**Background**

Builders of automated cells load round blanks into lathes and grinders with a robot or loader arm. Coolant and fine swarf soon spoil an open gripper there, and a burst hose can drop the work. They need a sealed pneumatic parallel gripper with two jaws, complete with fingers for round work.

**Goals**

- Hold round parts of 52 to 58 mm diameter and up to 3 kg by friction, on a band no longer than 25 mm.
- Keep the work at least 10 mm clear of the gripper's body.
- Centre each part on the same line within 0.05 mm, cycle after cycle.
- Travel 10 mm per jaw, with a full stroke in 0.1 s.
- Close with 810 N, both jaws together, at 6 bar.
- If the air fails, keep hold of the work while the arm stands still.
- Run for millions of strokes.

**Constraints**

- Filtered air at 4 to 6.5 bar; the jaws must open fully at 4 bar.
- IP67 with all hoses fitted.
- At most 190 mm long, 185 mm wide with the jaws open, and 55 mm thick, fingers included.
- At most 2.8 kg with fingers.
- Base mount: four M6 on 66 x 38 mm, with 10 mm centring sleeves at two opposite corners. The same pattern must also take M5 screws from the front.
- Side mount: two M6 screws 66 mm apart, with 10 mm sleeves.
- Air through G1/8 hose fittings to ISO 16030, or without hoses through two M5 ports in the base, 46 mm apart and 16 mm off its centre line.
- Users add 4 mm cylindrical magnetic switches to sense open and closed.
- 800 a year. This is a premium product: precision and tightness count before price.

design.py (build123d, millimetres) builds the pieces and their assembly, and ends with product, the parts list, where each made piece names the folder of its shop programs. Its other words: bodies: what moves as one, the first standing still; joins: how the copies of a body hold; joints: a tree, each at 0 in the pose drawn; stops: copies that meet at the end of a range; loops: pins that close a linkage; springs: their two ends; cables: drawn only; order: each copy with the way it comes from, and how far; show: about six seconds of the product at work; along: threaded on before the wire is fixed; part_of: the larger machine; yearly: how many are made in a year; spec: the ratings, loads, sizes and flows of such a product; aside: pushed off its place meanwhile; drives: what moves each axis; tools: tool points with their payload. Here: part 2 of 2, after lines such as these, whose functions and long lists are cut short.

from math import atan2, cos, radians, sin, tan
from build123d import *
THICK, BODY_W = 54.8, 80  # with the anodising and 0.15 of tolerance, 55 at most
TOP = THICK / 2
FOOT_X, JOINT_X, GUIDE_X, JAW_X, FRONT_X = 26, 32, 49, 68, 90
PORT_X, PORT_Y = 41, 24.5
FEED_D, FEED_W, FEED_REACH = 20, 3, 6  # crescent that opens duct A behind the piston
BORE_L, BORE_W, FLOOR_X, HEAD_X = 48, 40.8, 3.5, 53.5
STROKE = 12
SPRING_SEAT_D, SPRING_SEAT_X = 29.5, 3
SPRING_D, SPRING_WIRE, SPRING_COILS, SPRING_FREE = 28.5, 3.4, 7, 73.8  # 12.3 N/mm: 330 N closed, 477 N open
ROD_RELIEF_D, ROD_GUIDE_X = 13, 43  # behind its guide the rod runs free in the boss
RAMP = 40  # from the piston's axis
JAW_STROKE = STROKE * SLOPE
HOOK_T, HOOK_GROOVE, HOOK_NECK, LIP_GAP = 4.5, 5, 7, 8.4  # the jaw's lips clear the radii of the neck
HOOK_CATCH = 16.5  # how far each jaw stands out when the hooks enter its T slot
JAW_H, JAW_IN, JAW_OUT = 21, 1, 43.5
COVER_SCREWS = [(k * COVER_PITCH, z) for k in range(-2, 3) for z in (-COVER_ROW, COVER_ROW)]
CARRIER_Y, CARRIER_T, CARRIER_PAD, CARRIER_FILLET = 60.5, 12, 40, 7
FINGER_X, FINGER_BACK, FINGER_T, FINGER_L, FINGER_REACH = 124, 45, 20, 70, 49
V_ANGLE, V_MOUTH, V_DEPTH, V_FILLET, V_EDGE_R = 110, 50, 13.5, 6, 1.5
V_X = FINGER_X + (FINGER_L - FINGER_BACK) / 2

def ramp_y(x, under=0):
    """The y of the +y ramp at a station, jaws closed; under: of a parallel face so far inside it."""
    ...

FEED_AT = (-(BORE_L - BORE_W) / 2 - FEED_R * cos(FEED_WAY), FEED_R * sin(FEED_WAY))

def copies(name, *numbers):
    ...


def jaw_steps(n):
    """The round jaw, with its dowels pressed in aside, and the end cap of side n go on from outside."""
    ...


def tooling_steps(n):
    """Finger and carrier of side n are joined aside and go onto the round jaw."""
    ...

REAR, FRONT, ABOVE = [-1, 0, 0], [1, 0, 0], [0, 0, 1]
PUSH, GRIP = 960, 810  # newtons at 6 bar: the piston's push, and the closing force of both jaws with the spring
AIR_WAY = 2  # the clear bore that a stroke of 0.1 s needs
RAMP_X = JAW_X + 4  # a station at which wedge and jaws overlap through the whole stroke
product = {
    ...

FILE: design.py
    "joints": [
        {"name": "piston", "type": "slide", "on": "frame", "moves": "piston", "at": [ROD_GUIDE_X, 0, TOP], "axis": FRONT, "range": [0, STROKE]},
        {"name": "near jaw", "type": "slide", "on": "frame", "moves": "near jaw", "at": [JAW_X, -JAW_OUT / 2, TOP], "axis": [0, -1, 0], "range": [0, JAW_STROKE]},
        {"name": "far jaw", "type": "slide", "on": "frame", "moves": "far jaw", "at": [JAW_X, JAW_OUT / 2, TOP], "axis": [0, 1, 0], "range": [0, JAW_STROKE]},
    ],
    "loops": [{"type": "slot", "between": [jaw, "piston"], "at": [RAMP_X, way * ramp_y(RAMP_X, HOOK_T / 2), TOP], "axis": ABOVE,
               "along": [cos(radians(RAMP)), -way * sin(radians(RAMP)), 0]} for jaw, way in (("near jaw", -1), ("far jaw", 1))],
    "stops": [{"joint": "piston", "at": 0, "between": ["Piston-1", "Extension-1"]},
              {"joint": "piston", "at": STROKE, "between": ["Piston-1", "Housing-1"]}],
    "springs": [{"copy": "Spring-1", "from": ["piston", [FLOOR_X + SPRING_SEAT_X, 0, TOP]], "to": ["frame", [HEAD_X, 0, TOP]]}],
    # The air pushes 16 cm2 with 960 N at 6 bar and 1040 N at 6.5. At 4 bar its 640 N leave 163 N over the spring with the jaws
    # full open, for about 80 N of drag in seals and guides.
    # Closing, 893 N on the rod side and the spring give 880 to 950 N at the Vs, both summed, before that drag; the spring alone gives 217 to 310 N.
    "drives": [{"joint": "piston", "by": ["Extension-1", "Piston-1"], "rated": PUSH, "peak": 1040, "speed": 120}],
    # the work hangs between both fingers, not on one
    "tools": [{"on": "Finger-1", "at": [V_X, 0, TOP], "payload_kg": 3}],
    # Supply: filtered air, 4 to 6.5 bar, from an outside 5/2 valve. A feeds the room behind the piston through its duct and the
    # crescent, B the spring chamber through the plugged drilling; S takes a vent hose or 0.2 to 0.5 bar. There are no electrics:
    # the magnets in the piston serve switches that the user may put in the slots. With both ports vented the spring closes the jaws.
    "cables": [],
    "order": [
        {"put": ["Housing-1"]},
        {"put": ["Plug-1"], "from": ABOVE, "travel": 10},
        {"put": copies("Cap dowel", 1, 2), "from": [0, -1, 0], "travel": 10},
        {"put": copies("Cap dowel", 3, 4), "from": [0, 1, 0], "travel": 10},
        {"put": ["Rod seal-1"], "from": REAR, "travel": 30},
        {"put": ["Base jaw-1"], "from": [0, -1, 0], "travel": 55},
        {"put": ["Base jaw-2"], "from": [0, 1, 0], "travel": 55},
        # The jaws stand 10.5 proud of the housing's ends, within 0.8. The rod enters its guide; 20 short of home the hooks slip
        # into both T slots, and from there wedge and jaws move in together along the ramps.
        {"put": ["Wedge hook-1"], "from": FRONT, "travel": 80, "aside": {"Base jaw-1": [0, -HOOK_CATCH, 0], "Base jaw-2": [0, HOOK_CATCH, 0]}},
        # the housing now stands on its front, with a block under the wedge, until the extension is on
        {"put": ["Spring-1"], "from": REAR, "travel": 50},
        {"group": "piston", "steps": [
            {"put": ["Piston-1"]},
            {"put": ["Magnet-1", "Magnet-2"], "from": ABOVE, "travel": 10},
            {"put": ["Piston seal-1"], "from": REAR, "travel": 15}]},
        # magnets toward the slots; a press with a hollow ram takes the spring down until the socket seats on the rod's flats
        {"put": ["@piston"], "from": REAR, "travel": 45},
        # through the ram, with sealant under its head
        {"put": ["Piston screw-1"], "from": REAR, "travel": 45},
        {"put": ["Joint gasket-1", "Centring sleeve-1", "Centring sleeve-2"], "from": REAR, "travel": 40},
        {"group": "extension", "steps": [
            {"put": ["Extension-1"]},
            {"put": ["Plug-2", "Plug-3"], "from": REAR, "travel": 10}]},
        {"put": ["@extension"], "from": REAR, "travel": 40},
        {"put": copies("Extension screw", 1, 2, 3, 4), "from": REAR, "travel": 45},
        *jaw_steps(1),
        *jaw_steps(2),
        {"put": ["Cover gasket-1"], "from": FRONT, "travel": 15},
        {"put": ["Top cover-1"], "from": FRONT, "travel": 15},
        {"put": copies("Cover screw", *range(1, len(COVER_SCREWS) + 1)), "from": FRONT, "travel": 20},
        *tooling_steps(1),
        *tooling_steps(2),
        {"put": ["Switch stop-1"], "from": REAR, "travel": 40},
        {"put": ["Stop screw-1"], "from": ABOVE, "travel": 10},
    ],
    "show": [{"move": {"piston": STROKE}, "seconds": 1.2}, {"move": {"piston": STROKE / 3}, "seconds": 1},
             {"move": {"piston": STROKE / 3}, "seconds": 1}, {"move": {"piston": STROKE}, "seconds": 1},
             {"move": {"piston": 0}, "seconds": 1.5}],
    "part_of": "robot or loader arm",
    "spec": {
        "size": [V_X + FINGER_L / 2, 2 * (CARRIER_Y + CARRIER_T), THICK],
        "grams": 2550,  # about 1450 for the bare gripper, and an estimate of 1100 for carriers and fingers
        "ip": 67,  # with hoses on A, B and S
        "mates": [["Housing-1", "G1/8"], ["Housing-1", "M5"], ["Extension-1", "M6"]],
        "work": [{"drive": "piston", "by": "fluid", "out": jaw, "travel": 10, "newtons": GRIP / 2, "rated": PUSH} for jaw in ("near jaw", "far jaw")],
        "loads": [{"in": "Extension-1", "bar": 6.5}, {"in": "Housing-1", "bar": 6.5},
                  *[{"on": f"Finger-{n}", "newtons": GRIP / 2, "way": [0, way, 0], "at": [V_X, way * (CARRIER_Y - FINGER_REACH + V_DEPTH), TOP]}
                    for n, way in ((1, -1), (2, 1))]],
        "flows": [{"of": "air", "bar": 6, "in": [PORT_X, -PORT_Y, THICK - 2], "out": [FLOOR_X + FEED_W / 2, FEED_AT[0] - FEED_REACH, TOP + FEED_AT[1]], "bore": AIR_WAY},
                  {"of": "air", "bar": 6, "in": [PORT_X, PORT_Y, THICK - 2], "out": [ROD_GUIDE_X, (SPRING_D + BORE_L) / 4, TOP], "bore": AIR_WAY}],
    },
}
